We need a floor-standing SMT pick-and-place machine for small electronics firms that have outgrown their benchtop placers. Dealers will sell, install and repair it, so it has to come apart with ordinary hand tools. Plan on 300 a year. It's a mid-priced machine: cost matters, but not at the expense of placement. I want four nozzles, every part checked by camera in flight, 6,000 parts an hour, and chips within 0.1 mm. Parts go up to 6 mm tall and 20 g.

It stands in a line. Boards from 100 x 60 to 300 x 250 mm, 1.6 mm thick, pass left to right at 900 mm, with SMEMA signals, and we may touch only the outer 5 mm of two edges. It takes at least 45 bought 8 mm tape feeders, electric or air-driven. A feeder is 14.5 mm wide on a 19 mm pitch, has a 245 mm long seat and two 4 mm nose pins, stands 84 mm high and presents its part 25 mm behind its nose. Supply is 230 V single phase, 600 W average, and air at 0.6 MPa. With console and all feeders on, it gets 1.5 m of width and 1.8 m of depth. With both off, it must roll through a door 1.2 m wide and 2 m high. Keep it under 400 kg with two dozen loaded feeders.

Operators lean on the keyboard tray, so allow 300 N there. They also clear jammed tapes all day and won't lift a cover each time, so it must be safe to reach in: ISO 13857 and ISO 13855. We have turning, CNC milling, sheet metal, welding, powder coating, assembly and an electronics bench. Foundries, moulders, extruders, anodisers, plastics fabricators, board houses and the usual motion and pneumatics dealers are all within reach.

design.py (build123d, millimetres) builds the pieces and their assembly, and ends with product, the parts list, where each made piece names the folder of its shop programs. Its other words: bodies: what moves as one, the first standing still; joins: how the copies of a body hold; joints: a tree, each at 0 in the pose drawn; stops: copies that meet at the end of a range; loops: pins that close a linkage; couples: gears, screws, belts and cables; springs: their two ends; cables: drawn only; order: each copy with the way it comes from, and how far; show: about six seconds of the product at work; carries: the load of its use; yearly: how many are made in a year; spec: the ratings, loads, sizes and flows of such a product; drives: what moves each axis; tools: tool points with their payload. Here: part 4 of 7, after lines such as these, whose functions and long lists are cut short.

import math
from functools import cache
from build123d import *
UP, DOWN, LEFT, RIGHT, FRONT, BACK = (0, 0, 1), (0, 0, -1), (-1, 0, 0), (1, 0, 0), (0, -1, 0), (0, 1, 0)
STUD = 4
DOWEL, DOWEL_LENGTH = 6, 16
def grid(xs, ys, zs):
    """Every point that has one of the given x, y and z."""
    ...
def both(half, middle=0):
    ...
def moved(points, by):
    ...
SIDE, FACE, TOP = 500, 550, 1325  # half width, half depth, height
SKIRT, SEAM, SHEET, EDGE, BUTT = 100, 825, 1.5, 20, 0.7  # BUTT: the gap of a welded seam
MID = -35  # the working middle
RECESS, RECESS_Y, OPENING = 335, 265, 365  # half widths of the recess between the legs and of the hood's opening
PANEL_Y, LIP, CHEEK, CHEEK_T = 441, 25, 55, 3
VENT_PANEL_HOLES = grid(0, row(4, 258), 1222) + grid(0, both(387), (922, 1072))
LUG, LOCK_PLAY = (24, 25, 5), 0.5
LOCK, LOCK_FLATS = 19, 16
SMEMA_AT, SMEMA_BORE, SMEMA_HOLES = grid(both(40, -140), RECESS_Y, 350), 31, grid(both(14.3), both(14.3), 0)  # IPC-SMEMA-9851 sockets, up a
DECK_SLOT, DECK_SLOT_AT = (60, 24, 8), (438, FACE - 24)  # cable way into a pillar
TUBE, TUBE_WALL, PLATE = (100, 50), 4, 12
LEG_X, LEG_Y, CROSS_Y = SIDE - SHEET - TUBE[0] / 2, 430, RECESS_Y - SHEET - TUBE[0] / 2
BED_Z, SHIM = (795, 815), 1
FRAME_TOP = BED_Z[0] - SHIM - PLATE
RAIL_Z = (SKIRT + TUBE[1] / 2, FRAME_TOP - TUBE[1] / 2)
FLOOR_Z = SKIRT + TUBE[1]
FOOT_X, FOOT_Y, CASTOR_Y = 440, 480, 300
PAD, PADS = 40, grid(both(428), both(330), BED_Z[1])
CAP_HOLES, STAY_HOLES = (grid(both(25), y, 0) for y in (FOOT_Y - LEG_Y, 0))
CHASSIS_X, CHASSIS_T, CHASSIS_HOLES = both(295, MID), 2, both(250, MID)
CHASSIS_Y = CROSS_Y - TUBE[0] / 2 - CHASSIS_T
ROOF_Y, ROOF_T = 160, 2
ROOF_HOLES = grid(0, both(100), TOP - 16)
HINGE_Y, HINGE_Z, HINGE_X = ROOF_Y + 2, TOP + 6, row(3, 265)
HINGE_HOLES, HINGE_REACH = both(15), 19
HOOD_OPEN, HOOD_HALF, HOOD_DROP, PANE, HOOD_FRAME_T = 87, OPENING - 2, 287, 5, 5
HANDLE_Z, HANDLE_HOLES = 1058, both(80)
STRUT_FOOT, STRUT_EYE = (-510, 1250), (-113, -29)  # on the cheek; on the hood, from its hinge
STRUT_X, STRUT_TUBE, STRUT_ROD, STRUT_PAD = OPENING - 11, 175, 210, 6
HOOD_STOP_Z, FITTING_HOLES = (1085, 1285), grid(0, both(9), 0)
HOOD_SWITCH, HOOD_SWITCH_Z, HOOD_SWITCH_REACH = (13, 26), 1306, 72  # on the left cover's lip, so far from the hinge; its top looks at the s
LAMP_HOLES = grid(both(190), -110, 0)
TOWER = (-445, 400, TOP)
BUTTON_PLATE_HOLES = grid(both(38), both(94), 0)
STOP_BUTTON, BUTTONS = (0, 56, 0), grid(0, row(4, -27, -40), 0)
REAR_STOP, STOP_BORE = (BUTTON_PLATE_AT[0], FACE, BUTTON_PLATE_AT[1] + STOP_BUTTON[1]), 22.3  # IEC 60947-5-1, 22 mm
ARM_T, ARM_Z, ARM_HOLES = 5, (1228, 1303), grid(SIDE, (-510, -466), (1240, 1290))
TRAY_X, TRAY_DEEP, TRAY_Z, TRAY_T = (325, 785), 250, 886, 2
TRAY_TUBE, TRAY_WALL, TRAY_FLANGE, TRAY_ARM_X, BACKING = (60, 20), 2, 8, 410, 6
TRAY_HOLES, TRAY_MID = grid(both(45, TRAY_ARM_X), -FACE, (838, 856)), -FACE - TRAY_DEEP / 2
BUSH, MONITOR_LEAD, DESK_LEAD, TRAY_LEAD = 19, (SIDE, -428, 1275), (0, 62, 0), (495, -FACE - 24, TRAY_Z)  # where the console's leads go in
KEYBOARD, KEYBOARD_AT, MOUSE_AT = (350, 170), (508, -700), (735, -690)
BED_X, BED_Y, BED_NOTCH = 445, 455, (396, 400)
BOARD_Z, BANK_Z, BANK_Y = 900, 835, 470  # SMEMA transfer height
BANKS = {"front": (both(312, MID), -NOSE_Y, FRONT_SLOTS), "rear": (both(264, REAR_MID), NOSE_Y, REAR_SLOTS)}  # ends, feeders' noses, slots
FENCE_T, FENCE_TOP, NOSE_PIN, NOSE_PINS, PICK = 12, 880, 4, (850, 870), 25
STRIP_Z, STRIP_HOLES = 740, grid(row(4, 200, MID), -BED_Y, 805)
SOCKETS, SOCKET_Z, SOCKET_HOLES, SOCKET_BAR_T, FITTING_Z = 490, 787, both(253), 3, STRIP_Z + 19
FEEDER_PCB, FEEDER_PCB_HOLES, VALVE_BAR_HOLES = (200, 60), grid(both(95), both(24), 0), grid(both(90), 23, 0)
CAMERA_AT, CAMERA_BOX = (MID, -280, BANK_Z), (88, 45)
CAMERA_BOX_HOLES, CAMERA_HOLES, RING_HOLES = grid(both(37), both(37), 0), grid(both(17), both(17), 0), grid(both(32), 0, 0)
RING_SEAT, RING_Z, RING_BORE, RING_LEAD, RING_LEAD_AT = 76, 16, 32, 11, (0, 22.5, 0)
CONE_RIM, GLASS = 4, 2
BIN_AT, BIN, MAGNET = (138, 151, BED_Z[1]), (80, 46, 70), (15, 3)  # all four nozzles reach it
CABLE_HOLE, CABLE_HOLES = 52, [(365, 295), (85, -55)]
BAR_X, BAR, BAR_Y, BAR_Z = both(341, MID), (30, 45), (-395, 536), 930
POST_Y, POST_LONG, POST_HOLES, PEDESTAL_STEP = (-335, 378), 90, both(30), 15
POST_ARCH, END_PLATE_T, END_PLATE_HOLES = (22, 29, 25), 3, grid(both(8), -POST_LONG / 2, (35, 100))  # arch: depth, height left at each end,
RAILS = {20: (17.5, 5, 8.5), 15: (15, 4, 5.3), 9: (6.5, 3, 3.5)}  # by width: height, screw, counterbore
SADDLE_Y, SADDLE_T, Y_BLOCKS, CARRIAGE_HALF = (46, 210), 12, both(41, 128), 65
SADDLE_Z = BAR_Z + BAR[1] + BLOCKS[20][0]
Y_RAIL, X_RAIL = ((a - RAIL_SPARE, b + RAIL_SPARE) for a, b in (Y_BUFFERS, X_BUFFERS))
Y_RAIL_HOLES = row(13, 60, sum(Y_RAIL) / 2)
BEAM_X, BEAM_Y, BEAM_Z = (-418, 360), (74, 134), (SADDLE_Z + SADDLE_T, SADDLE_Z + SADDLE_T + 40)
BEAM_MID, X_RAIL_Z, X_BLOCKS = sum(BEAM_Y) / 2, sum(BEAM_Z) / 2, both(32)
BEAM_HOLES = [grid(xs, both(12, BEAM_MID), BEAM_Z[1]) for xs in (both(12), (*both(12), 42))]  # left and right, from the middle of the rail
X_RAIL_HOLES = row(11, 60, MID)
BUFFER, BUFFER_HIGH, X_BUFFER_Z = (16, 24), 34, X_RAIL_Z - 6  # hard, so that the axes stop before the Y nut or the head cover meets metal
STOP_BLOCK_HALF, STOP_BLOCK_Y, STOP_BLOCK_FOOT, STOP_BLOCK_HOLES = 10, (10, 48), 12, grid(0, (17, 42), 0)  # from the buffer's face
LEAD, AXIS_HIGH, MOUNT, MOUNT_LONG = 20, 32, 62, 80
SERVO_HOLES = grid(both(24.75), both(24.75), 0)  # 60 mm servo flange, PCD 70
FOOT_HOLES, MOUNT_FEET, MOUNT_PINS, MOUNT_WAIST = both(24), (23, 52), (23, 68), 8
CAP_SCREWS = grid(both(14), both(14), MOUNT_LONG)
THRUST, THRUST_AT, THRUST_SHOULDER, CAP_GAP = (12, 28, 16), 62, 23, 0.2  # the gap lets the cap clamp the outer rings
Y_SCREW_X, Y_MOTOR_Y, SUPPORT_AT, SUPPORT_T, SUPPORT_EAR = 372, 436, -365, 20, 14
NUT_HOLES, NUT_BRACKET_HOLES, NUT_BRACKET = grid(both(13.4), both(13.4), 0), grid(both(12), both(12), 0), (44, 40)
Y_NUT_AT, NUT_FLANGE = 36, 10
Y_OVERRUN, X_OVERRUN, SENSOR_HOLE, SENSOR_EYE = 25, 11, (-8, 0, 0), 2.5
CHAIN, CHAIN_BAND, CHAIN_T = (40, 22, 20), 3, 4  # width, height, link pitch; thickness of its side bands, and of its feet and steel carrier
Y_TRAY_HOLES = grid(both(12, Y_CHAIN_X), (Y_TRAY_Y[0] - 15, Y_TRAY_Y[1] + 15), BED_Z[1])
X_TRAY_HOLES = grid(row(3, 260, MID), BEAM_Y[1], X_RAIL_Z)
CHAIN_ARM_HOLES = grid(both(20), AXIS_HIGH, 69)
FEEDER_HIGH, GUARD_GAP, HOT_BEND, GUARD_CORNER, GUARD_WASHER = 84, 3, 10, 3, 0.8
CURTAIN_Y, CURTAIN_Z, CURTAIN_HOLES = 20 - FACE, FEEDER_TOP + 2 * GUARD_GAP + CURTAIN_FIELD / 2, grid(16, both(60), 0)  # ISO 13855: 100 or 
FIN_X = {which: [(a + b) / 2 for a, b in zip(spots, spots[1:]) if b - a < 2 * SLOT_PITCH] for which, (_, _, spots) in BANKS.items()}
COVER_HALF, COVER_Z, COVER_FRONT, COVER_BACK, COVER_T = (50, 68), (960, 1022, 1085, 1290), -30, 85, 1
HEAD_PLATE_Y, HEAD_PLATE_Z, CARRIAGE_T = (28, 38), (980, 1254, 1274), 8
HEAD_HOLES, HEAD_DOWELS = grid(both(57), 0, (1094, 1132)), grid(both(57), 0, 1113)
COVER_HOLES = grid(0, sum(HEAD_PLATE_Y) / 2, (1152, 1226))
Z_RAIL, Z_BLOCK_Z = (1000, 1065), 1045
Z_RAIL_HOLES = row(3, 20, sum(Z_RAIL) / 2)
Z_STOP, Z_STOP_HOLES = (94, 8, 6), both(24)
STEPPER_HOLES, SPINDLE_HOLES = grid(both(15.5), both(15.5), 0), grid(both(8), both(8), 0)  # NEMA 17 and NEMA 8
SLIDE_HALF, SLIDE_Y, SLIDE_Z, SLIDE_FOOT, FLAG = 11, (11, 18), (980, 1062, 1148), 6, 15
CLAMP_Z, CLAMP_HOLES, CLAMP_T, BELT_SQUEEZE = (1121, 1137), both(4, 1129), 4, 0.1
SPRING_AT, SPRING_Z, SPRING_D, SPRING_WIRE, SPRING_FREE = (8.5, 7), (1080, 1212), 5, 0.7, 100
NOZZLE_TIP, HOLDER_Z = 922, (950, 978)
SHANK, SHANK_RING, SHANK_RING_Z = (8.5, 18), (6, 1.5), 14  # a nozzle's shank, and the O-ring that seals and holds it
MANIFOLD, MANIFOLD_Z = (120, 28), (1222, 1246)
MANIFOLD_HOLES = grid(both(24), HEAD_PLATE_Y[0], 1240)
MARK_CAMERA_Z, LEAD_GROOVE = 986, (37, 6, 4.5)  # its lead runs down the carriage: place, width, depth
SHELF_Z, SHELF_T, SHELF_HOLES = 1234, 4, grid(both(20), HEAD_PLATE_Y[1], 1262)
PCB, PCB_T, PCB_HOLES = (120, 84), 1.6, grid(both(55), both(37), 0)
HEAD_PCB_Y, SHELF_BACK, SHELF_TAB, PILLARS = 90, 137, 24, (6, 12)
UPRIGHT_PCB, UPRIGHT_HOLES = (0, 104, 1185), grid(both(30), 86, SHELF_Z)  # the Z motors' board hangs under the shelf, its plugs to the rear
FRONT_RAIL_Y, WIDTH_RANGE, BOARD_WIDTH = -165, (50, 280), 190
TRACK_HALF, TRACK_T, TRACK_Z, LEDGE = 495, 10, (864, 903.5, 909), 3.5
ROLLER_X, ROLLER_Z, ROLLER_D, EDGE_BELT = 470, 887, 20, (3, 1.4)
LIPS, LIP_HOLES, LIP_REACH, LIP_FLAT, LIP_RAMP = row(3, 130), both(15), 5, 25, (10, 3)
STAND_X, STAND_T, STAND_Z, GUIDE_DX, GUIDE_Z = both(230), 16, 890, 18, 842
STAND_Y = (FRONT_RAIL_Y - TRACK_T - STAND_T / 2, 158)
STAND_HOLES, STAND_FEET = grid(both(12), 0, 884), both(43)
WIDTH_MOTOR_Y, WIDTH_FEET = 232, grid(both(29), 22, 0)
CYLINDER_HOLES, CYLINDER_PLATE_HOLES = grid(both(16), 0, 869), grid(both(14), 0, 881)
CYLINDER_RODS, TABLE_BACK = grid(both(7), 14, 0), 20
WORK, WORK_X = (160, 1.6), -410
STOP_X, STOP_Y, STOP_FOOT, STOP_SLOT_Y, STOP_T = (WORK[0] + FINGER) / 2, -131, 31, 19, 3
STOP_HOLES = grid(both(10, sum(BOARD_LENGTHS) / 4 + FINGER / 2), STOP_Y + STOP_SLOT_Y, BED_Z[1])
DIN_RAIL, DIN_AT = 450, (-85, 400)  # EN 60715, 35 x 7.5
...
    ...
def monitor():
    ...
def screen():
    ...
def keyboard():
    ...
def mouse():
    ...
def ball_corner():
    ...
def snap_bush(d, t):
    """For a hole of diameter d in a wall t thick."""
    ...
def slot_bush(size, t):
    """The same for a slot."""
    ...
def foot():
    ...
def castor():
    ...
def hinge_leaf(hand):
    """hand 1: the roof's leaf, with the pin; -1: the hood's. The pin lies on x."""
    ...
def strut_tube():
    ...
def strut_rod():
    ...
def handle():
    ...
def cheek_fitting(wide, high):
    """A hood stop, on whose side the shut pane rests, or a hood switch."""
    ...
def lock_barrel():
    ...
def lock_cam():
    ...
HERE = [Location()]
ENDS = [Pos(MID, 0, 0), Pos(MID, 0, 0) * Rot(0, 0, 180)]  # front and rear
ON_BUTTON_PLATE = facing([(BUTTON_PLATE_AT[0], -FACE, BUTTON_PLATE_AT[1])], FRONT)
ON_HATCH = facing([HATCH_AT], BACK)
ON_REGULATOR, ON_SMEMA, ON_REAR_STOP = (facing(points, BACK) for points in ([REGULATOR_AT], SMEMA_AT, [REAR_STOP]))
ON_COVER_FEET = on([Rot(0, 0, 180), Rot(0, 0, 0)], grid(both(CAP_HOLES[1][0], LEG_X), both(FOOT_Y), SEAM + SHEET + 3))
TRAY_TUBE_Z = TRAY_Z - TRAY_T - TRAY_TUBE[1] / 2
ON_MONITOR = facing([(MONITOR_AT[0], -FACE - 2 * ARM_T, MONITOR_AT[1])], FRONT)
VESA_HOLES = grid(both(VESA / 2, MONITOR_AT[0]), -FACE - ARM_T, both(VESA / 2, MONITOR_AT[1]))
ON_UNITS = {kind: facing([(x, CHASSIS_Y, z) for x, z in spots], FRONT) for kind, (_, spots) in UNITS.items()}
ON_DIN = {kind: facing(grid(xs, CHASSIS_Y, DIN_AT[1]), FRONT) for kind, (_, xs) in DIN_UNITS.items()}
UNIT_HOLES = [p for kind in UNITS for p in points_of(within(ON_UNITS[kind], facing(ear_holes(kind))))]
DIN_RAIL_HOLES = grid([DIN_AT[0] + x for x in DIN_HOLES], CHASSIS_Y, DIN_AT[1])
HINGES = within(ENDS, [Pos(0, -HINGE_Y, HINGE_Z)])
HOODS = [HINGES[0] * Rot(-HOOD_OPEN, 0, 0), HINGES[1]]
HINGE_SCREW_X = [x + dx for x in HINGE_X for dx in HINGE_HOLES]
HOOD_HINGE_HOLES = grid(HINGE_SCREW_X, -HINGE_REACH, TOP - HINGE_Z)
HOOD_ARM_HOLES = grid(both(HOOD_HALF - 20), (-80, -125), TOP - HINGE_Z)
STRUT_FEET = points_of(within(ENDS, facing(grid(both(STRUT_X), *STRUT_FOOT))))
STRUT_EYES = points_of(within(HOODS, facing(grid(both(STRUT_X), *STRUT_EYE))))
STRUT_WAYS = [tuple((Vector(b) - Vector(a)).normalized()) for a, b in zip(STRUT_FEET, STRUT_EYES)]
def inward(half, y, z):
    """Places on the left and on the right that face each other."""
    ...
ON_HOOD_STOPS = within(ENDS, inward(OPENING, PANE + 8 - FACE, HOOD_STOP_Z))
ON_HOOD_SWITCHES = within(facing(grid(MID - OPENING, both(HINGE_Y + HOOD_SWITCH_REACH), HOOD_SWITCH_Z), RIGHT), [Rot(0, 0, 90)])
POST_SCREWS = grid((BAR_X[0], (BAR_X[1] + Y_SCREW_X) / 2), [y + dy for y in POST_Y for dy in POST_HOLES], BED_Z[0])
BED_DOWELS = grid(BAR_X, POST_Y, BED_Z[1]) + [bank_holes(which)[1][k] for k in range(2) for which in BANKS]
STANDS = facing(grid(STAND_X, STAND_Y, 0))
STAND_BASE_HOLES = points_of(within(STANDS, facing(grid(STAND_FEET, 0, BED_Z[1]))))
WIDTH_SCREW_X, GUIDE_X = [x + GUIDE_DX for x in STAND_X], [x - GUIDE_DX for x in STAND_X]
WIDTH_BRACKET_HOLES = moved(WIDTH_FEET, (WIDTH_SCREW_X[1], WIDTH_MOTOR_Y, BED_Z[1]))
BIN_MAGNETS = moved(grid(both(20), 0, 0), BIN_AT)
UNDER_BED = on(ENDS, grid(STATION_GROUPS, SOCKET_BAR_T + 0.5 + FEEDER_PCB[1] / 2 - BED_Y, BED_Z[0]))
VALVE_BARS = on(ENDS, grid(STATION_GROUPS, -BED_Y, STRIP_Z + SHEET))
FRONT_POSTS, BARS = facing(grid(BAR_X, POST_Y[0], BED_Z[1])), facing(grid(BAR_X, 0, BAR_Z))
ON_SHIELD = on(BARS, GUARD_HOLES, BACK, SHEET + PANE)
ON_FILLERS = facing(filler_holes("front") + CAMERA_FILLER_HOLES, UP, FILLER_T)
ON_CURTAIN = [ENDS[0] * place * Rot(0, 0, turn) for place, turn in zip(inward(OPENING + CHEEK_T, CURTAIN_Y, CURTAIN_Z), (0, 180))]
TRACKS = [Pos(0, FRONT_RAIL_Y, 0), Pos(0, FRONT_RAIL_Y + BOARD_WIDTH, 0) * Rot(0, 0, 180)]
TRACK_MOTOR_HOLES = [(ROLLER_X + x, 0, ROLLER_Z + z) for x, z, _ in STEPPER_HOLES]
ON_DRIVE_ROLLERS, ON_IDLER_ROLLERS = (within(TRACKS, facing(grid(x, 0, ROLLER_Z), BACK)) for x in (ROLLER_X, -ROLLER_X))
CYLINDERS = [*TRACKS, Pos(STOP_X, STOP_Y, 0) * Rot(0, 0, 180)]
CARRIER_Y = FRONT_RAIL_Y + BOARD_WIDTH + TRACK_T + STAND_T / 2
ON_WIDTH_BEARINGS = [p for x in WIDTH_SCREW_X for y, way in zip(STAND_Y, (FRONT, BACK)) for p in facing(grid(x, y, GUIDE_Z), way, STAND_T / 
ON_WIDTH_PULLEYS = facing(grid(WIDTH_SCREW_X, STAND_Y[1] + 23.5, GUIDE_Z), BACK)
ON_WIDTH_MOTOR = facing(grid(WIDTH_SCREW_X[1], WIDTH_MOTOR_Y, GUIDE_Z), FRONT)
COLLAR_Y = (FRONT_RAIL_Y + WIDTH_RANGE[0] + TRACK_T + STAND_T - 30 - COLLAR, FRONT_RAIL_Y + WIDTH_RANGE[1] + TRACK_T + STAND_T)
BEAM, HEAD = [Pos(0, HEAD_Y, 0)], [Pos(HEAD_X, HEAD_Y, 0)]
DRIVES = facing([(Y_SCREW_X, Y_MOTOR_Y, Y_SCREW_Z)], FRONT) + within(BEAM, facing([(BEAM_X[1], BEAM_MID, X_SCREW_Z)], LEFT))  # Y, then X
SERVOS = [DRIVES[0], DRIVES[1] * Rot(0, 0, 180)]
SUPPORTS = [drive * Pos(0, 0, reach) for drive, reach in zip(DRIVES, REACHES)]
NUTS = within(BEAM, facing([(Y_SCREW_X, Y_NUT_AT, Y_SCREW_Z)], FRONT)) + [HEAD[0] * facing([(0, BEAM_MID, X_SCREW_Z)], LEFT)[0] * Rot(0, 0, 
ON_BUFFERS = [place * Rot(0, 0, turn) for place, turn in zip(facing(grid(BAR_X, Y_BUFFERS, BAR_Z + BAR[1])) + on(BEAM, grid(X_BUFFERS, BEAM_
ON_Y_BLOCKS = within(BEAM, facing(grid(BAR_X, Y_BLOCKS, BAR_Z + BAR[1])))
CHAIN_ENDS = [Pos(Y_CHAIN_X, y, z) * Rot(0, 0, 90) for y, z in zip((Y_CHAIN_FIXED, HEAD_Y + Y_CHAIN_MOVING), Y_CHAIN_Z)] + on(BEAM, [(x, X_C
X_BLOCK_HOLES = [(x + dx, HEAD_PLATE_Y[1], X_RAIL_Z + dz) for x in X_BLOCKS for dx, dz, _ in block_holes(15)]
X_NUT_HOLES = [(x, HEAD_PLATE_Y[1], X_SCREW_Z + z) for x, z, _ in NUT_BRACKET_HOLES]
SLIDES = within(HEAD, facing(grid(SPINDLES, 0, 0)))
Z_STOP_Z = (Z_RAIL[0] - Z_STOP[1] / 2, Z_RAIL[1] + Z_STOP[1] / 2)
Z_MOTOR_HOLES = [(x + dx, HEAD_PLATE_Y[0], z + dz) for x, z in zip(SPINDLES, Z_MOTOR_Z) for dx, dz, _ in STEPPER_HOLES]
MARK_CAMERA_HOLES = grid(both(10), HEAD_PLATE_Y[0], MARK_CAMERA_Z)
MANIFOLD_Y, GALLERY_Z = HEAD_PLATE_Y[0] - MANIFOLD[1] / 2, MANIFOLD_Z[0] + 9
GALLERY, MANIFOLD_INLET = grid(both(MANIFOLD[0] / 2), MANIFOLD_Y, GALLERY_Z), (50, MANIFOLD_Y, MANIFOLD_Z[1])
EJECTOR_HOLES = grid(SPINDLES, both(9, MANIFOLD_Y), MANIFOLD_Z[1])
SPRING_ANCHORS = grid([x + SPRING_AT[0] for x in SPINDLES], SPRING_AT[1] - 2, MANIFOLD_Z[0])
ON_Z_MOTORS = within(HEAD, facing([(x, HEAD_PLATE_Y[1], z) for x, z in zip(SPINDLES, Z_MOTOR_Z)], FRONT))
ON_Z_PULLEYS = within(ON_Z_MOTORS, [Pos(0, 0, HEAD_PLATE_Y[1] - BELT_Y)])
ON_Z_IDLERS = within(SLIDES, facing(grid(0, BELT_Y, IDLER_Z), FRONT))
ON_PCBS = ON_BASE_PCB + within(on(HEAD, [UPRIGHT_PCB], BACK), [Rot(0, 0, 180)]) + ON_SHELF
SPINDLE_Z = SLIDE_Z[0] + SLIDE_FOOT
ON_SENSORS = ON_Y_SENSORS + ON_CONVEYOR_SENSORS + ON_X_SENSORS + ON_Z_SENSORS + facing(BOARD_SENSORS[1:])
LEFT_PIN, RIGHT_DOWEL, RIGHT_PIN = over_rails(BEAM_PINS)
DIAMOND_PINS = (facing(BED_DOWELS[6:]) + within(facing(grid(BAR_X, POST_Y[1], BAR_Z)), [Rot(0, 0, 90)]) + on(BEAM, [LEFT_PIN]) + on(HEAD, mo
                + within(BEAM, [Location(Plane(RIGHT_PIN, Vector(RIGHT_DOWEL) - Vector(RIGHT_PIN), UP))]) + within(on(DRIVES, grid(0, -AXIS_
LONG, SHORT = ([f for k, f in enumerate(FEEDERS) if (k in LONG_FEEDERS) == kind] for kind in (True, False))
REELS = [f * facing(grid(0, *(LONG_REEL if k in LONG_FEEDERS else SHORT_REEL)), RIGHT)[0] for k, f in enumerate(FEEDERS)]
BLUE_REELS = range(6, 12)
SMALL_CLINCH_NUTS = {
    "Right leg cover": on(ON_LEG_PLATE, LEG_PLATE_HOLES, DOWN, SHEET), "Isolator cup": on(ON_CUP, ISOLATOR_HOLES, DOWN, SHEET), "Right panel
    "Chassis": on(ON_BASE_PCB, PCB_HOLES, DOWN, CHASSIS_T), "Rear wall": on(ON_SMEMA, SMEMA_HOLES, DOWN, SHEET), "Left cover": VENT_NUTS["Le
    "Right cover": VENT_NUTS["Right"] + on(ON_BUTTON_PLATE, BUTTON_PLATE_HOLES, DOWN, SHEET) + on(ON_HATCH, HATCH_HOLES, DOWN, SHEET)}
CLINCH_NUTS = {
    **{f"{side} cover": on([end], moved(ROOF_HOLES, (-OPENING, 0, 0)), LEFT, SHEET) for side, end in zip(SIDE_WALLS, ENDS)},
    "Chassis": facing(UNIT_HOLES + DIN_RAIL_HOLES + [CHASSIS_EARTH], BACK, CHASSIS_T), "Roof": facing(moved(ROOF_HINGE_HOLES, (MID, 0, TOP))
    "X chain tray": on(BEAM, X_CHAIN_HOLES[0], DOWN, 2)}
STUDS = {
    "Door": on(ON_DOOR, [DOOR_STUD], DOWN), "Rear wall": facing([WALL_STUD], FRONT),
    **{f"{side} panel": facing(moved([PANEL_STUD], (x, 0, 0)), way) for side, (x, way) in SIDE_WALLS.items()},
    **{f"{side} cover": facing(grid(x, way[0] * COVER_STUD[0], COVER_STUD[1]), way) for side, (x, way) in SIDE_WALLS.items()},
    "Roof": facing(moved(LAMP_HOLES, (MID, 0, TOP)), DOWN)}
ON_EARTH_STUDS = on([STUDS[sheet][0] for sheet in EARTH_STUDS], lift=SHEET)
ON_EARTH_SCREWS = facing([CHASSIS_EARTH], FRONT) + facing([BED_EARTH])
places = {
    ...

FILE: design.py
    "SMEMA screw": on(ON_SMEMA, SMEMA_HOLES, UP, 2.5),
    "Small clinch nut": [p for spots in SMALL_CLINCH_NUTS.values() for p in spots],
    "Clinch nut": [p for spots in CLINCH_NUTS.values() for p in spots],
    "Stud": [p for spots in STUDS.values() for p in spots],
    "Stud nut": on(ON_EARTH_STUDS, lift=1) + on(STUDS["Roof"], lift=ROOF_T + 4),
    # Electrics
    "Chassis": HERE,
    "Chassis screw": facing(grid(CHASSIS_HOLES, CHASSIS_Y, RAIL_Z[1]), FRONT) + facing(grid(CHASSIS_HOLES, CROSS_Y - TUBE[0] / 4, FLOOR_Z + SHEET + CHASSIS_T)),
    "Servo drive": ON_UNITS["drive"],
    "Power supply": ON_UNITS["supply"],
    "Mains filter": ON_UNITS["filter"],
    "Computer": ON_UNITS["computer"],
    "Valve island": ON_UNITS["valves"],
    "Unit screw": facing(UNIT_HOLES, FRONT, 2) + facing(DIN_RAIL_HOLES, FRONT, 1),
    "DIN rail": facing([(DIN_AT[0], CHASSIS_Y, DIN_AT[1])], FRONT),
    "Terminals": ON_DIN["terminals"],
    "Earth bar": ON_DIN["earth"],
    "Breaker": ON_DIN["breaker"],
    "Contactor": ON_DIN["contactor"],
    "Safety relay": ON_DIN["relay"],
    "Fuse block": ON_DIN["fuses"],
    "Earth screw": on(ON_EARTH_SCREWS, lift=1),
    "Earth lug": ON_EARTH_STUDS + ON_EARTH_SCREWS,
    "Short pillar": on(ON_PCBS, PCB_HOLES),
    "Stepper board": on(ON_PCBS, lift=PILLARS[0]),
    "Board screw": on(ON_PCBS, PCB_HOLES, UP, PILLARS[0] + PCB_T),
    # Upper covers
    "Left deck": [Pos(0, 0, SEAM)],
    "Right deck": [Pos(0, 0, SEAM)],
    "Deck bush": facing([(hand * DECK_SLOT_AT[0], -hand * DECK_SLOT_AT[1], SEAM + SHEET) for hand in (-1, 1)]),
    "Left cover": HERE,
    "Right cover": HERE,
    "Vent panel": [Pos(-SIDE - SHEET, 0, 0), Pos(SIDE, 0, 0)],
    "Port cover": HERE,
    "Vent panel screw": facing(moved(VENT_PANEL_HOLES, (-SIDE, 0, 0)), LEFT, SHEET) + facing(moved(VENT_PANEL_HOLES, (SIDE, 0, 0)), RIGHT, SHEET),
    "Hatch": ON_HATCH,
    "Left cheek": on(ENDS, [(-OPENING, -FACE, 0)]),
    "Right cheek": on(ENDS, [(OPENING, -FACE, 0)]),
    "Ball corner": [Pos(x * (SIDE - EDGE), y * (FACE - EDGE), TOP - EDGE) * Rot(0, 0, a) for x, y, a in ((-1, -1, 180), (-1, 1, 90), (1, -1, 270), (1, 1, 0))],
    "Cover foot": [Rot(0, 0, a) * Pos(LEG_X, y, SEAM + SHEET) for a in (180, 0) for y in both(FOOT_Y)],
    "Strut pad": within(ENDS, inward(OPENING, *STRUT_FOOT)),
    "Cover washer": ON_COVER_FEET,
    "Cover screw": on(ON_COVER_FEET, lift=1.6),
    "Tray backing": HERE,
    "Tray stay": HERE,
    "Stay screw": facing(moved(STAY_HOLES, (LEG_X, -LEG_Y, SEAM + SHEET + BACKING))),
    "Arm backing": HERE,
    "Roof": [Pos(MID, 0, TOP)],
    "Roof screw": on(ENDS, moved(ROOF_HOLES, (ROOF_T - OPENING, 0, 0)), RIGHT),
    "Lamp": [Pos(MID, LAMP_HOLES[0][1], TOP - ROOF_T)],
    "Tower pole": [Pos(TOWER)],
    "Green lamp": facing([TOWER], UP, 215),
    "Amber lamp": facing([TOWER], UP, 215 + 38),
    "Red lamp": facing([TOWER], UP, 215 + 2 * 38),
    "Panel nut": facing([TOWER], DOWN, SHEET) + on(ON_BUTTON_PLATE, [STOP_BUTTON], DOWN) + on(ON_REAR_STOP, way=DOWN, lift=SHEET),
    # Hoods
    "Pane": HOODS,
    "Hood frame": HOODS,
    "Hood screw": on(HOODS, HOOD_ARM_HOLES),
    "Handle": on(HOODS, grid(0, HINGE_Y - FACE, HANDLE_Z - HINGE_Z), FRONT),
    "Handle screw": on(HOODS, grid(HANDLE_HOLES, HINGE_Y - FACE + PANE, HANDLE_Z - HINGE_Z), BACK),
    "Roof leaf": on(HINGES, grid(HINGE_X, 0, 0)),
    "Hood leaf": on(HOODS, grid(HINGE_X, 0, 0)),
    "Roof leaf screw": on(HINGES, grid(HINGE_SCREW_X, HINGE_REACH, TOP - HINGE_Z + 4)),
    "Hood leaf screw": on(HOODS, HOOD_HINGE_HOLES, UP, 4),
    "Strut tube": [Location(Plane(p, RIGHT, way)) for p, way in zip(STRUT_FEET, STRUT_WAYS)],
    "Strut rod": [Location(Plane(p, RIGHT, way)) for p, way in zip(STRUT_EYES, STRUT_WAYS)],
    "Strut foot pin": within(ENDS, inward(OPENING - STRUT_PAD, *STRUT_FOOT)),
    "Strut eye pin": within(HOODS, inward(HOOD_HALF - HOOD_FRAME_T, *STRUT_EYE)),
    "Hood stop": ON_HOOD_STOPS,
    "Hood switch": ON_HOOD_SWITCHES,
    "Stop screw": on(ON_HOOD_STOPS + ON_HOOD_SWITCHES, FITTING_HOLES, UP, 5),
    # Console
    "Button plate": ON_BUTTON_PLATE,
    "Button plate screw": on(ON_BUTTON_PLATE, BUTTON_PLATE_HOLES, UP, 2),
    "Stop disc": on(ON_BUTTON_PLATE, [STOP_BUTTON], UP, 2) + ON_REAR_STOP,
    "Stop button": on(ON_BUTTON_PLATE, [STOP_BUTTON], UP, 3.5) + on(ON_REAR_STOP, lift=1.5),
    "Power button": on(ON_BUTTON_PLATE, BUTTONS[:1], UP, 2),
    "Run button": on(ON_BUTTON_PLATE, BUTTONS[1:3], UP, 2),
    "Halt button": on(ON_BUTTON_PLATE, BUTTONS[3:], UP, 2),
    "Button nut": on(ON_BUTTON_PLATE, BUTTONS, DOWN),
    "Monitor arm": HERE,
    "Monitor": ON_MONITOR,
    "Screen": ON_MONITOR,
    "Monitor bush": facing([MONITOR_LEAD], RIGHT),
    "Monitor screw": facing(VESA_HOLES, BACK),
    "Tray": HERE,
    "Tray rim": HERE,
    "Tray flange": HERE,
    "Tray arm": [Pos(TRAY_ARM_X, (TRAY_MID + TRAY_TUBE[0] / 2 - FACE - TRAY_FLANGE) / 2, TRAY_TUBE_Z)],
    "Tray spar": [Pos(sum(TRAY_X) / 2, TRAY_MID, TRAY_TUBE_Z)],
    "Tray gusset": HERE,
    "Tray bush": facing([TRAY_LEAD]),
    "Flange screw": facing(TRAY_HOLES, FRONT, TRAY_FLANGE),
    "Arm screw": facing(ARM_HOLES, RIGHT, ARM_T),
    "Keyboard": [Pos(*KEYBOARD_AT, TRAY_Z)],
    "Mouse": [Pos(*MOUSE_AT, TRAY_Z)],
    # Bed, banks and part camera
    "Bed": HERE,
    "Bed shim": facing(PADS, UP, FRAME_TOP + PLATE - BED_Z[1]),
    "Bed bush": facing([(*at, BED_Z[1]) for at in CABLE_HOLES]),
    "Bed screw": facing(PADS, UP, -11),
    "Bed dowel": facing(BED_DOWELS[:6], UP, -DOWEL_LENGTH / 2),
    "Diamond pin": on(DIAMOND_PINS, lift=-DOWEL_LENGTH / 2),
    "Front bank": HERE,
    "Rear bank": HERE,
    "Bank screw": facing([p for which in BANKS for p in bank_holes(which)[0]], UP, -7),
    "Front fence": HERE,
    "Rear fence": HERE,
    "Fence screw": facing(bank_holes("front")[2], BACK, FENCE_T) + facing(bank_holes("rear")[2], FRONT, FENCE_T),
    "Port strip": ENDS,
    "Strip screw": on(ENDS, moved(STRIP_HOLES, (-MID, 0, 0)), FRONT, SHEET),
    "Valve bar": VALVE_BARS,
    "Valve bar screw": on(VALVE_BARS, VALVE_BAR_HOLES, DOWN, SHEET),
    "Socket bar": on(ENDS, [(0, -BED_Y, SOCKET_Z)]),
    "Socket screw": on(ENDS, grid(SOCKET_HOLES, -BED_Y, SOCKET_Z), FRONT, SHEET),
    "Long pillar": on(UNDER_BED, FEEDER_PCB_HOLES, DOWN),
    "Feeder board": on(UNDER_BED, lift=-PILLARS[1] - PCB_T),
    "Feeder board screw": on(UNDER_BED, FEEDER_PCB_HOLES, DOWN, PILLARS[1] + PCB_T),
    "Camera housing": [Pos(CAMERA_AT)],
    "Housing screw": facing(moved(CAMERA_BOX_HOLES, CAMERA_AT), UP, CAMERA_BOX[1] - 15),
    "Part camera": [Pos(CAMERA_AT)],
    "Camera screw": facing(moved(CAMERA_HOLES, CAMERA_AT), DOWN, 4),
    "Ring light": facing([CAMERA_AT], UP, RING_Z),
    "Ring screw": facing(moved(RING_HOLES, CAMERA_AT), UP, RING_Z + PCB_T),
    "Light cone": facing([CAMERA_AT], UP, CAMERA_BOX[1] - GLASS),
    "Cover glass": facing([CAMERA_AT], UP, CAMERA_BOX[1] - GLASS),
    "Reject bin": facing([BIN_AT]),
    "Bin end": facing(moved(grid(0, both((BIN[1] - SHEET) / 2), 0), BIN_AT)),
    "Bin magnet": facing(BIN_MAGNETS, DOWN),
    "Bracket screw": facing(STOP_HOLES, UP, STOP_T) + facing(WIDTH_BRACKET_HOLES, UP, 2) + facing(Y_TRAY_HOLES, UP, CHAIN_T),
    # Gantry
    "Post": [Pos(BAR_X[0], y, BED_Z[1]) * Rot(0, 0, turn) for y, turn in zip(POST_Y, (0, 180))],
    "Pedestal": facing(grid(BAR_X[1], POST_Y, BED_Z[1])),
    "Post screw": facing(POST_SCREWS, DOWN),
    "Post dowel": facing(grid(BAR_X, POST_Y[0], BAR_Z), UP, -DOWEL_LENGTH / 2),
    "End plate": FRONT_POSTS,
    "End plate screw": on(FRONT_POSTS, END_PLATE_HOLES, FRONT, END_PLATE_T),
    "Y bar": BARS,
    "Bar screw": facing(grid(BAR_X, [y + dy for y in POST_Y for dy in POST_HOLES], BAR_Z + BAR[1] - 11)),
    "Left guard": BARS[:1],
    "Right guard": BARS[1:],
    "Guard screw": on(ON_SHIELD, lift=GUARD_WASHER),
    "Y rail": facing(grid(BAR_X, sum(Y_RAIL) / 2, BAR_Z + BAR[1])),
    "Y rail screw": facing(grid(BAR_X, Y_RAIL_HOLES, BAR_Z + BAR[1]), UP, RAILS[20][0] - RAILS[20][2]),
    "Y block": ON_Y_BLOCKS,
    "Stop block": ON_BUFFERS,
    "Buffer": on(ON_BUFFERS, grid(0, BUFFER[1], BUFFER_HIGH), FRONT),
    "Buffer screw": on(ON_BUFFERS, STOP_BLOCK_HOLES, UP, STOP_BLOCK_FOOT),
    "Left saddle": on(BEAM, [(BAR_X[0], 0, SADDLE_Z)]),
    "Right saddle": on(BEAM, [(BAR_X[1], 0, SADDLE_Z)]),
    "Saddle screw": on(ON_Y_BLOCKS, block_holes(20), UP, SADDLE_T - 5.5),
    "Saddle dowel": on(BEAM, [RIGHT_DOWEL], UP, -DOWEL_LENGTH / 2),
    "Beam": BEAM,
    "Beam screw": on(BEAM, over_rails(BEAM_HOLES), UP, -11),
    "X rail": within(on(BEAM, [(MID, BEAM_Y[0], X_RAIL_Z)], FRONT), [Rot(0, 0, 90)]),
    "X rail screw": on(BEAM, grid(X_RAIL_HOLES, BEAM_Y[0], X_RAIL_Z), FRONT, RAILS[15][0] - RAILS[15][2]),
    "X block": within(on(HEAD, grid(X_BLOCKS, BEAM_Y[0], X_RAIL_Z), FRONT), [Rot(0, 0, 90)]),
    "Motor mount": DRIVES,
    "Mount screw": on(DRIVES, grid(FOOT_HOLES, MOUNT_WAIST, MOUNT_FEET), BACK),
    "Drive dowel": on(DRIVES, grid(0, -AXIS_HIGH, MOUNT_PINS[1]), BACK, -DOWEL_LENGTH / 2) + on(SUPPORTS, grid(0, -AXIS_HIGH, 0), BACK, -DOWEL_LENGTH / 2),
    "Servo": SERVOS,
    "Servo rotor": DRIVES,
    "Servo screw": on(DRIVES, SERVO_HOLES, DOWN, 7),
    "Coupling": on(DRIVES, lift=14),
    "Thrust outer ring": on(DRIVES, lift=THRUST_AT),
    "Thrust inner ring": on(DRIVES, lift=THRUST_AT),
    "Bearing cap": on(DRIVES, lift=MOUNT_LONG + CAP_GAP),
    "Cap screw": on(DRIVES, CAP_SCREWS, UP, CAP_GAP + 6),
    "Lock nut": on(DRIVES, lift=THRUST_AT),
    "Y screw": DRIVES[:1],
    "X screw": DRIVES[1:],
    "Y nut": NUTS[:1],
    "X nut": NUTS[1:],
    "Y nut bracket": NUTS[:1],
    "X nut bracket": NUTS[1:],
    "Nut screw": on(NUTS, NUT_HOLES, UP, NUT_BRACKET[1] / 2 + NUT_FLANGE),
    "Y bracket screw": on(BEAM, moved(NUT_BRACKET_HOLES, (Y_SCREW_X, Y_NUT_AT, SADDLE_Z + SADDLE_T - 5.5))),
    "End support": SUPPORTS,
    "Support screw": on(SUPPORTS, grid(FOOT_HOLES, -SUPPORT_EAR, 0), BACK),
    "End outer ring": on(SUPPORTS, lift=-8),
    "End inner ring": on(SUPPORTS, lift=-8),
    "End clip": SUPPORTS,
    "Sensor": ON_SENSORS,
    "Sensor screw": on(ON_SENSORS, [SENSOR_HOLE], UP, 4),
    "Y chain tray": HERE,
    "X chain tray": BEAM,
    "Chain arm": BEAM,
    "Tray screw": on(BEAM, X_TRAY_HOLES, BACK, 2) + on(DRIVES[1:], CHAIN_ARM_HOLES, BACK, CHAIN_T),
    "Chain end": CHAIN_ENDS,
    "Chain screw": on(CHAIN_ENDS, grid(12, both(15), CHAIN_T - CHAIN[1] / 2)),
    # Head
    "Carriage": HEAD,
    "Carriage screw": on(HEAD, X_BLOCK_HOLES, FRONT, -4.5),
    "X bracket screw": on(HEAD, X_NUT_HOLES, FRONT, -5.2),
    "Head dowel": on(HEAD, moved(HEAD_DOWELS[1:], (0, HEAD_PLATE_Y[1] + CARRIAGE_T, 0)), FRONT),
    "Head plate": HEAD,
    "Head screw": on(HEAD, moved(HEAD_HOLES, (0, HEAD_PLATE_Y[0], 0)), FRONT),
    "Z rail": on(SLIDES, grid(0, HEAD_PLATE_Y[0], sum(Z_RAIL) / 2), FRONT),
    "Z rail screw": on(SLIDES, grid(0, HEAD_PLATE_Y[0], Z_RAIL_HOLES), FRONT, RAILS[9][0] - RAILS[9][2]),
    "Z block": on(SLIDES, grid(0, HEAD_PLATE_Y[0], Z_BLOCK_Z), FRONT),
    "Z stop": on(HEAD, grid(0, HEAD_PLATE_Y[0], Z_STOP_Z), FRONT),
    "Z stop screw": on(HEAD, grid(Z_STOP_HOLES, HEAD_PLATE_Y[0], Z_STOP_Z), FRONT, Z_STOP[2]),
    "Z motor": ON_Z_MOTORS,
    "Z motor shaft": ON_Z_MOTORS,
    "Z motor screw": on(HEAD, Z_MOTOR_HOLES, FRONT, -3.5),
    "Z pulley": ON_Z_PULLEYS,
    "Z pulley screw": on(ON_Z_PULLEYS, grid(0, -8, 7), FRONT),
    "Z idler hub": ON_Z_IDLERS,
    "Z idler": ON_Z_IDLERS,
    "Z idler screw": on(ON_Z_IDLERS, lift=5.2),
    "Short belt": within(ON_Z_IDLERS[::2], [Rot(0, 0, 90)]),
    "Long belt": within(ON_Z_IDLERS[1::2], [Rot(0, 0, 90)]),
    "Slide": SLIDES,
    "Slide screw": on(SLIDES, [(x, SLIDE_Y[0], Z_BLOCK_Z + z) for x, z, _ in block_holes(9)], FRONT),
    "Belt clamp": SLIDES,
    "Clamp screw": on(SLIDES, grid(SLIDE_HALF, sum(SLIDE_Y) / 2, CLAMP_HOLES), RIGHT),
    "Spring pin": on(SLIDES, grid(SPRING_AT[0], SLIDE_Y[0], SPRING_Z[0] - 1), FRONT),
    "Z spring": on(SLIDES, [(*SPRING_AT, SPRING_Z[0])]),
    "Spring anchor": on(HEAD, SPRING_ANCHORS, DOWN),
    "Spindle motor": on(SLIDES, lift=SPINDLE_Z),
    "Spindle shaft": on(SLIDES, lift=SPINDLE_Z),
    "Air joint": on(SLIDES, lift=SPINDLE_Z + 30),
    "Spindle screw": on(SLIDES, moved(SPINDLE_HOLES, (0, 0, SLIDE_Z[0])), DOWN),
    "Nozzle holder": on(SLIDES, lift=HOLDER_Z[0]),
    "Nozzle shank": on(SLIDES, lift=HOLDER_Z[0]),
    "Nozzle ring": on(SLIDES, lift=HOLDER_Z[0] + SHANK_RING_Z),
    "Nozzle": on(SLIDES[:-1], lift=NOZZLE_TIP),
    "Large nozzle": on(SLIDES[-1:], lift=NOZZLE_TIP),
    "Holder screw": on(SLIDES, grid(0, -6.5, HOLDER_Z[1] - 4), FRONT),
    "Manifold": HEAD,
    "Manifold screw": on(HEAD, MANIFOLD_HOLES, FRONT, MANIFOLD[1]),
    "Gallery plug": on(HEAD, GALLERY[:1], LEFT) + on(HEAD, GALLERY[1:], RIGHT),
    "Air fitting": on(HEAD, [MANIFOLD_INLET]),
    "Ejector": on(SLIDES, [(0, MANIFOLD_Y, MANIFOLD_Z[1])]),
    "Ejector screw": on(HEAD, EJECTOR_HOLES, UP, 14),
    "Mark camera": on(HEAD, [(0, HEAD_PLATE_Y[1], MARK_CAMERA_Z)]),
    "Mark camera screw": on(HEAD, MARK_CAMERA_HOLES, FRONT),
    "Shelf": HEAD,
    "Shelf screw": on(HEAD, SHELF_HOLES, BACK, SHELF_T),
    "Board bracket": HEAD,
    "Board bracket screw": on(HEAD, UPRIGHT_HOLES, DOWN, SHELF_T),
    "Head cover": HEAD,
    "Cover tail": HEAD,
    "Head cover screw": on(HEAD, moved(COVER_HOLES, (-COVER_HALF[1], 0, 0)), LEFT) + on(HEAD, moved(COVER_HOLES, (COVER_HALF[1], 0, 0)), RIGHT),
    # Conveyor
    "Stand": STANDS,
    "Stand screw": facing(STAND_BASE_HOLES, UP, 15),
    "Guide shaft": facing(grid(GUIDE_X, STAND_Y[0] - STAND_T / 2, GUIDE_Z), BACK),
    "Shaft screw": on(STANDS, [(-GUIDE_DX - 14, 0, GUIDE_Z)], LEFT),
    "Stop collar": facing(grid(GUIDE_X, COLLAR_Y, GUIDE_Z), BACK),
    "Carrier": facing(grid(STAND_X, CARRIER_Y, 0)),
    "Linear bush": facing(grid(GUIDE_X, CARRIER_Y + STAND_T / 2, GUIDE_Z), FRONT),
    "Width screw": facing(grid(WIDTH_SCREW_X, STAND_Y[0] - 18, GUIDE_Z), BACK),
    "Width nut": facing(grid(WIDTH_SCREW_X, CARRIER_Y + STAND_T / 2, GUIDE_Z), BACK),
    "Width nut screw": facing(grid(WIDTH_SCREW_X, CARRIER_Y + STAND_T / 2 + 3.5, both(8, GUIDE_Z)), BACK),
    "Width outer ring": ON_WIDTH_BEARINGS,
    "Width inner ring": on(ON_WIDTH_BEARINGS, lift=-4),
    "Screw collar": on(ON_WIDTH_BEARINGS, lift=1),
    "Width pulley": ON_WIDTH_PULLEYS,
    "Width pulley screw": on(ON_WIDTH_PULLEYS, grid(0, -8, 7), FRONT),
    "Width belt": ON_WIDTH_PULLEYS[1:],
    "Width bracket": [Pos(WIDTH_SCREW_X[1], WIDTH_MOTOR_Y, BED_Z[1])],
    "Width coupling": on(ON_WIDTH_MOTOR, lift=12.5),
    "Conveyor motor": on(ON_DRIVE_ROLLERS, lift=-TRACK_T) + ON_WIDTH_MOTOR,
    "Conveyor motor shaft": on(ON_DRIVE_ROLLERS, lift=-TRACK_T) + ON_WIDTH_MOTOR,
    "Width motor screw": on(ON_WIDTH_MOTOR, STEPPER_HOLES, UP, 2),
    "Track": TRACKS,
    "Track screw": on(STANDS[::2], STAND_HOLES, FRONT, STAND_T / 2) + on(facing(grid(STAND_X, CARRIER_Y, 0)), STAND_HOLES, BACK, STAND_T / 2),
    "Track motor screw": on(TRACKS, TRACK_MOTOR_HOLES, BACK, -3.5),
    "Drive roller": on(ON_DRIVE_ROLLERS, lift=0.5),
    "Roller screw": on(ON_DRIVE_ROLLERS, grid(0, -7, 9.5), FRONT),
    "Idler roller": on(ON_IDLER_ROLLERS, lift=0.5),
    "Idler outer ring": on(ON_IDLER_ROLLERS, lift=0.8),
    "Idler inner ring": on(ON_IDLER_ROLLERS, lift=0.8),
    "Idler shim": ON_IDLER_ROLLERS,
    "Idler screw": on(ON_IDLER_ROLLERS, lift=5.8),
    "Edge belt": on(ON_DRIVE_ROLLERS, lift=0.5 + EDGE_BELT[0] / 2),
    "Lip": on(TRACKS, grid(LIPS, 0, TRACK_Z[1])),
    "Lip screw": on(TRACKS, grid([x + dx for x in LIPS for dx in LIP_HOLES], -TRACK_T / 2, TRACK_Z[1] + 2)),
    "Clamp cylinder": CYLINDERS[:2],
    "Clamp table": CYLINDERS[:2],
    "Stop cylinder": CYLINDERS[2:],

    "Stop table": CYLINDERS[2:],
    "Cylinder screw": on(CYLINDERS, CYLINDER_HOLES, BACK, 22),
    "Clamp bar": CYLINDERS[:2],
    "Stop finger": CYLINDERS[2:],
    "Stop bracket": CYLINDERS[2:],
    "Table screw": on(CYLINDERS, CYLINDER_PLATE_HOLES, BACK, TABLE_BACK),
    "Workpiece": [Pos(WORK_X, FRONT_RAIL_Y, BOARD_Z)],
    # Guards under the panes
    "Curtain emitter": ON_CURTAIN[:1],
    "Curtain receiver": ON_CURTAIN[1:],
    "Curtain screw": on(ON_CURTAIN, CURTAIN_HOLES, UP, CHEEK_T),
    "Rear shield": HERE,
    "Fin": [Pos(x, 0, 0) * Rot(0, 0, 180) for x in FIN_X["front"]] + [Pos(x, 0, 0) for x in FIN_X["rear"]],
    "Left filler": HERE,
    "Right filler": HERE,
    "Camera filler": HERE,
    "Shield washer": ON_SHIELD,
    "Filler washer": ON_FILLERS,
    "Filler screw": on(ON_FILLERS, lift=GUARD_WASHER),
    # Feeders
    "Electric feeder": LONG,
    "Pneumatic feeder": SHORT,
    "White reel": [p for k, p in enumerate(REELS) if k not in BLUE_REELS],
    "Blue reel": [REELS[k] for k in BLUE_REELS],
}

if __name__ == "__main__":
    assembly = Compound(children=[
        *[p * make_leg() for p in places["Leg"]],  # Leg
        *[p * make_side_rail() for p in places["Side rail"]],  # Side rail
        *[p * make_cross_rail() for p in places["Cross rail"]],  # Cross rail
        *[p * make_foot_plate() for p in places["Foot plate"]],  # Foot plate
        *[p * make_leg_cap() for p in places["Leg cap"]],  # Leg cap
        *[p * make_pad() for p in places["Pad"]],  # Pad
        *[p * foot() for p in places["Foot"]],  # Foot
        *[p * ring(0, 100, 10) for p in places["Foot pad"]],  # Foot pad
        *[p * nut(16, 24, 14.8) for p in places["Foot nut"]],  # Foot nut
        *[p * castor() for p in places["Castor"]],  # Castor
        *[p * make_left_leg_cover() for p in places["Left leg cover"]],  # Left leg cover
        *[p * make_right_leg_cover() for p in places["Right leg cover"]],  # Right leg cover
        *[p * make_left_rear_leg_cover() for p in places["Left rear leg cover"]],  # Left rear leg cover
        *[p * make_right_rear_leg_cover() for p in places["Right rear leg cover"]],  # Right rear leg cover
        *[p * make_front_wall() for p in places["Front wall"]],  # Front wall
        *[p * make_rear_wall() for p in places["Rear wall"]],  # Rear wall
        *[p * make_floor() for p in places["Floor"]],  # Floor
        *[p * make_isolator_cup() for p in places["Isolator cup"]],  # Isolator cup
        *[p * make_door_lug() for p in places["Door lug"]],  # Door lug
        *[p * make_door_keeper() for p in places["Door keeper"]],  # Door keeper
        *[p * make_left_panel() for p in places["Left panel"]],  # Left panel
        *[p * make_right_panel() for p in places["Right panel"]],  # Right panel
        *[p * button_screw(4, 6) for p in places["Panel screw"]],  # Panel screw
        *[p * make_leg_plate() for p in places["Leg plate"]],  # Leg plate
        *[p * make_air_plate() for p in places["Air plate"]],  # Air plate
        *[p * button_screw(3, 5) for p in places["Plate screw"]],  # Plate screw
        *[p * snap_bush(BUSH, SHEET) for p in places["Desk bush"]],  # Desk bush
        *[p * gauge() for p in places["Gauge"]],  # Gauge
        *[p * button_screw(4, 8) for p in places["Gauge screw"]],  # Gauge screw
        *[p * regulator() for p in places["Regulator"]],  # Regulator
        *[p * button_screw(4, 8) for p in places["Regulator screw"]],  # Regulator screw
        *[p * make_door() for p in places["Door"]],  # Door
        *[p * shoulder_screw(6, 2.2, 5, LUG[2]) for p in places["Door pin"]],  # Door pin
        *[p * ring(6.2, 12, 0.5) for p in places["Door washer"]],  # Door washer
        *[p * lock_barrel() for p in places["Lock barrel"]],  # Lock barrel
        *[p * lock_cam() for p in places["Lock cam"]],  # Lock cam
        *[p * ring(LOCK, 26, 3) for p in places["Lock bezel"]],  # Lock bezel
        *[p * stepped((44, -50, 0), (6, 0, 10.5)) for p in places["Isolator body"]],  # Isolator body
        *[p * isolator_plate() for p in places["Isolator plate"]],  # Isolator plate
        *[p * button_screw(3, 6) for p in places["Isolator screw"]],  # Isolator screw
        *[p * isolator_knob() for p in places["Isolator knob"]],  # Isolator knob
        *[p * fan() for p in places["Fan"]],  # Fan
        *[p * button_screw(4, 12) for p in places["Fan screw"]],  # Fan screw
        *[p * stepped((20, -10, 0), (27, 0, 5), (22, 5, 24), bore=10) for p in places["Mains gland"]],  # Mains gland
        *[p * stepped((20, -10, 0), (27, 0, 5), (22, 5, 24), bore=10) for p in places["Valve gland"]],  # Valve gland
        *[p * stepped((20, -10, 0), (26, 0, 5), (17, 5, 20), bore=10) for p in places["Air inlet"]],  # Air inlet
        *[p * nut(20, 26, 5) for p in places["Inlet nut"]],  # Inlet nut
        *[p * smema_socket() for p in places["SMEMA socket"]],  # SMEMA socket
        *[p * button_screw(3, 6) for p in places["SMEMA screw"]],  # SMEMA screw
        *[p * clinch_nut(3) for p in places["Small clinch nut"]],  # Small clinch nut
        *[p * clinch_nut(4) for p in places["Clinch nut"]],  # Clinch nut
        *[p * stud() for p in places["Stud"]],  # Stud
        *[p * nut(STUD, 7, 3.2) for p in places["Stud nut"]],  # Stud nut
        *[p * make_chassis() for p in places["Chassis"]],  # Chassis
        *[p * button_screw(4, 8) for p in places["Chassis screw"]],  # Chassis screw
        *[p * panel_unit("drive") for p in places["Servo drive"]],  # Servo drive
        *[p * panel_unit("supply") for p in places["Power supply"]],  # Power supply
        *[p * panel_unit("filter") for p in places["Mains filter"]],  # Mains filter
        *[p * panel_unit("computer") for p in places["Computer"]],  # Computer
        *[p * panel_unit("valves") for p in places["Valve island"]],  # Valve island
        *[p * cap_screw(4, 6) for p in places["Unit screw"]],  # Unit screw
        *[p * din_rail() for p in places["DIN rail"]],  # DIN rail
        *[p * din_unit("terminals") for p in places["Terminals"]],  # Terminals
        *[p * din_unit("earth") for p in places["Earth bar"]],  # Earth bar
        *[p * din_unit("breaker") for p in places["Breaker"]],  # Breaker
        *[p * din_unit("contactor") for p in places["Contactor"]],  # Contactor
        *[p * din_unit("relay") for p in places["Safety relay"]],  # Safety relay
        *[p * din_unit("fuses") for p in places["Fuse block"]],  # Fuse block
        *[p * cap_screw(4, 6) for p in places["Earth screw"]],  # Earth screw
        *[p * ring(4.3, 9, 1) for p in places["Earth lug"]],  # Earth lug
        *[p * pillar(PILLARS[0], 4) for p in places["Short pillar"]],  # Short pillar
        *[p * make_stepper_board() for p in places["Stepper board"]],  # Stepper board
        *[p * cap_screw(3, 6) for p in places["Board screw"]],  # Board screw
        *[p * make_left_deck() for p in places["Left deck"]],  # Left deck
        *[p * make_right_deck() for p in places["Right deck"]],  # Right deck
        *[p * slot_bush(DECK_SLOT, SHEET) for p in places["Deck bush"]],  # Deck bush
        *[p * make_left_cover() for p in places["Left cover"]],  # Left cover
        *[p * make_right_cover() for p in places["Right cover"]],  # Right cover
        *[p * make_port_cover() for p in places["Port cover"]],  # Port cover
        *[p * make_vent_panel() for p in places["Vent panel"]],  # Vent panel
        *[p * button_screw(3, 5) for p in places["Vent panel screw"]],  # Vent panel screw
        *[p * make_hatch() for p in places["Hatch"]],  # Hatch
        *[p * make_left_cheek() for p in places["Left cheek"]],  # Left cheek
        *[p * make_right_cheek() for p in places["Right cheek"]],  # Right cheek
        *[p * ball_corner() for p in places["Ball corner"]],  # Ball corner
        *[p * make_cover_foot() for p in places["Cover foot"]],  # Cover foot
        *[p * make_strut_pad() for p in places["Strut pad"]],  # Strut pad
        *[p * ring(6.4, 12, 1.6) for p in places["Cover washer"]],  # Cover washer
        *[p * cap_screw(6, 16) for p in places["Cover screw"]],  # Cover screw
        *[p * make_tray_backing() for p in places["Tray backing"]],  # Tray backing
        *[p * make_tray_stay() for p in places["Tray stay"]],  # Tray stay
        *[p * cap_screw(6, 20) for p in places["Stay screw"]],  # Stay screw
        *[p * make_arm_backing() for p in places["Arm backing"]],  # Arm backing
        *[p * make_roof() for p in places["Roof"]],  # Roof
        *[p * cap_screw(4, 6) for p in places["Roof screw"]],  # Roof screw
        *[p * lamp() for p in places["Lamp"]],  # Lamp
        *[p * tower_pole() for p in places["Tower pole"]],  # Tower pole
        *[p * ring(0, 50, 38) for p in places["Green lamp"]],  # Green lamp
        *[p * ring(0, 50, 38) for p in places["Amber lamp"]],  # Amber lamp
        *[p * stepped((50, 0, 38), (46, 38, 42)) for p in places["Red lamp"]],  # Red lamp
        *[p * nut(22, 27, 5) for p in places["Panel nut"]],  # Panel nut
        *[p * make_pane() for p in places["Pane"]],  # Pane
        *[p * make_hood_frame() for p in places["Hood frame"]],  # Hood frame
        *[p * button_screw(4, 10) for p in places["Hood screw"]],  # Hood screw
        *[p * handle() for p in places["Handle"]],  # Handle
        *[p * button_screw(4, 12) for p in places["Handle screw"]],  # Handle screw
        *[p * hinge_leaf(1) for p in places["Roof leaf"]],  # Roof leaf
        *[p * hinge_leaf(-1) for p in places["Hood leaf"]],  # Hood leaf
        *[p * button_screw(4, 8) for p in places["Roof leaf screw"]],  # Roof leaf screw
        *[p * button_screw(4, 14) for p in places["Hood leaf screw"]],  # Hood leaf screw
        *[p * strut_tube() for p in places["Strut tube"]],  # Strut tube
        *[p * strut_rod() for p in places["Strut rod"]],  # Strut rod
        *[p * shoulder_screw(6, 10, 5, STRUT_PAD) for p in places["Strut foot pin"]],  # Strut foot pin
        *[p * shoulder_screw(6, 8, 5, HOOD_FRAME_T) for p in places["Strut eye pin"]],  # Strut eye pin
        *[p * cheek_fitting(16, 12) for p in places["Hood stop"]],  # Hood stop
        *[p * cheek_fitting(*HOOD_SWITCH) for p in places["Hood switch"]],  # Hood switch
        *[p * cap_screw(3, 8) for p in places["Stop screw"]],  # Stop screw
        *[p * make_button_plate() for p in places["Button plate"]],  # Button plate
        *[p * button_screw(3, 5) for p in places["Button plate screw"]],  # Button plate screw
        *[p * ring(STOP_BORE, 60, 1.5) for p in places["Stop disc"]],  # Stop disc
        *[p * stop_button() for p in places["Stop button"]],  # Stop button
        *[p * push_button() for p in places["Power button"]],  # Power button
        *[p * push_button() for p in places["Run button"]],  # Run button
        *[p * push_button() for p in places["Halt button"]],  # Halt button
        *[p * nut(16, 19, 3) for p in places["Button nut"]],  # Button nut
        *[p * make_monitor_arm() for p in places["Monitor arm"]],  # Monitor arm
        *[p * monitor() for p in places["Monitor"]],  # Monitor
        *[p * screen() for p in places["Screen"]],  # Screen
        *[p * snap_bush(BUSH, SHEET) for p in places["Monitor bush"]],  # Monitor bush
        *[p * cap_screw(4, 12) for p in places["Monitor screw"]],  # Monitor screw
        *[p * make_tray() for p in places["Tray"]],  # Tray
        *[p * make_tray_rim() for p in places["Tray rim"]],  # Tray rim
        *[p * make_tray_flange() for p in places["Tray flange"]],  # Tray flange
        *[p * make_tray_arm() for p in places["Tray arm"]],  # Tray arm
        *[p * make_tray_spar() for p in places["Tray spar"]],  # Tray spar
        *[p * make_tray_gusset() for p in places["Tray gusset"]],  # Tray gusset
        *[p * snap_bush(BUSH, TRAY_T) for p in places["Tray bush"]],  # Tray bush
        *[p * cap_screw(5, 16) for p in places["Flange screw"]],  # Flange screw
        *[p * cap_screw(5, 12) for p in places["Arm screw"]],  # Arm screw
        *[p * keyboard() for p in places["Keyboard"]],  # Keyboard
        *[p * mouse() for p in places["Mouse"]],  # Mouse
        *[p * make_bed() for p in places["Bed"]],  # Bed
        *[p * ring(11, 36, SHIM) for p in places["Bed shim"]],  # Bed shim
        *[p * snap_bush(CABLE_HOLE, BED_Z[1] - BED_Z[0]) for p in places["Bed bush"]],  # Bed bush
        *[p * cap_screw(10, 20) for p in places["Bed screw"]],  # Bed screw
        *[p * dowel() for p in places["Bed dowel"]],  # Bed dowel
        *[p * diamond_pin() for p in places["Diamond pin"]],  # Diamond pin
        *[p * make_front_bank() for p in places["Front bank"]],  # Front bank
        *[p * make_rear_bank() for p in places["Rear bank"]],  # Rear bank
        *[p * cap_screw(6, 25) for p in places["Bank screw"]],  # Bank screw
        *[p * make_front_fence() for p in places["Front fence"]],  # Front fence
        *[p * make_rear_fence() for p in places["Rear fence"]],  # Rear fence
        *[p * cap_screw(5, 20) for p in places["Fence screw"]],  # Fence screw
        *[p * make_port_strip() for p in places["Port strip"]],  # Port strip
        *[p * button_screw(4, 10) for p in places["Strip screw"]],  # Strip screw
        *[p * valve_bar() for p in places["Valve bar"]],  # Valve bar
        *[p * button_screw(4, 8) for p in places["Valve bar screw"]],  # Valve bar screw
        *[p * make_socket_bar() for p in places["Socket bar"]],  # Socket bar
        *[p * button_screw(3, 5) for p in places["Socket screw"]],  # Socket screw
        *[p * pillar(PILLARS[1], 5) for p in places["Long pillar"]],  # Long pillar
        *[p * make_feeder_board() for p in places["Feeder board"]],  # Feeder board
        *[p * cap_screw(3, 6) for p in places["Feeder board screw"]],  # Feeder board screw
        *[p * make_camera_housing() for p in places["Camera housing"]],  # Camera housing
        *[p * cap_screw(4, 40) for p in places["Housing screw"]],  # Housing screw
        *[p * part_camera() for p in places["Part camera"]],  # Part camera
        *[p * cap_screw(3, 10) for p in places["Camera screw"]],  # Camera screw
        *[p * make_ring_light() for p in places["Ring light"]],  # Ring light
        *[p * cap_screw(3, 6) for p in places["Ring screw"]],  # Ring screw
        *[p * make_light_cone() for p in places["Light cone"]],  # Light cone
        *[p * ring(0, RING_SEAT - 0.3, GLASS) for p in places["Cover glass"]],  # Cover glass
        *[p * make_reject_bin() for p in places["Reject bin"]],  # Reject bin
        *[p * make_bin_end() for p in places["Bin end"]],  # Bin end
        *[p * ring(0, *MAGNET) for p in places["Bin magnet"]],  # Bin magnet
        *[p * cap_screw(5, 12) for p in places["Bracket screw"]],  # Bracket screw
        *[p * make_post() for p in places["Post"]],  # Post
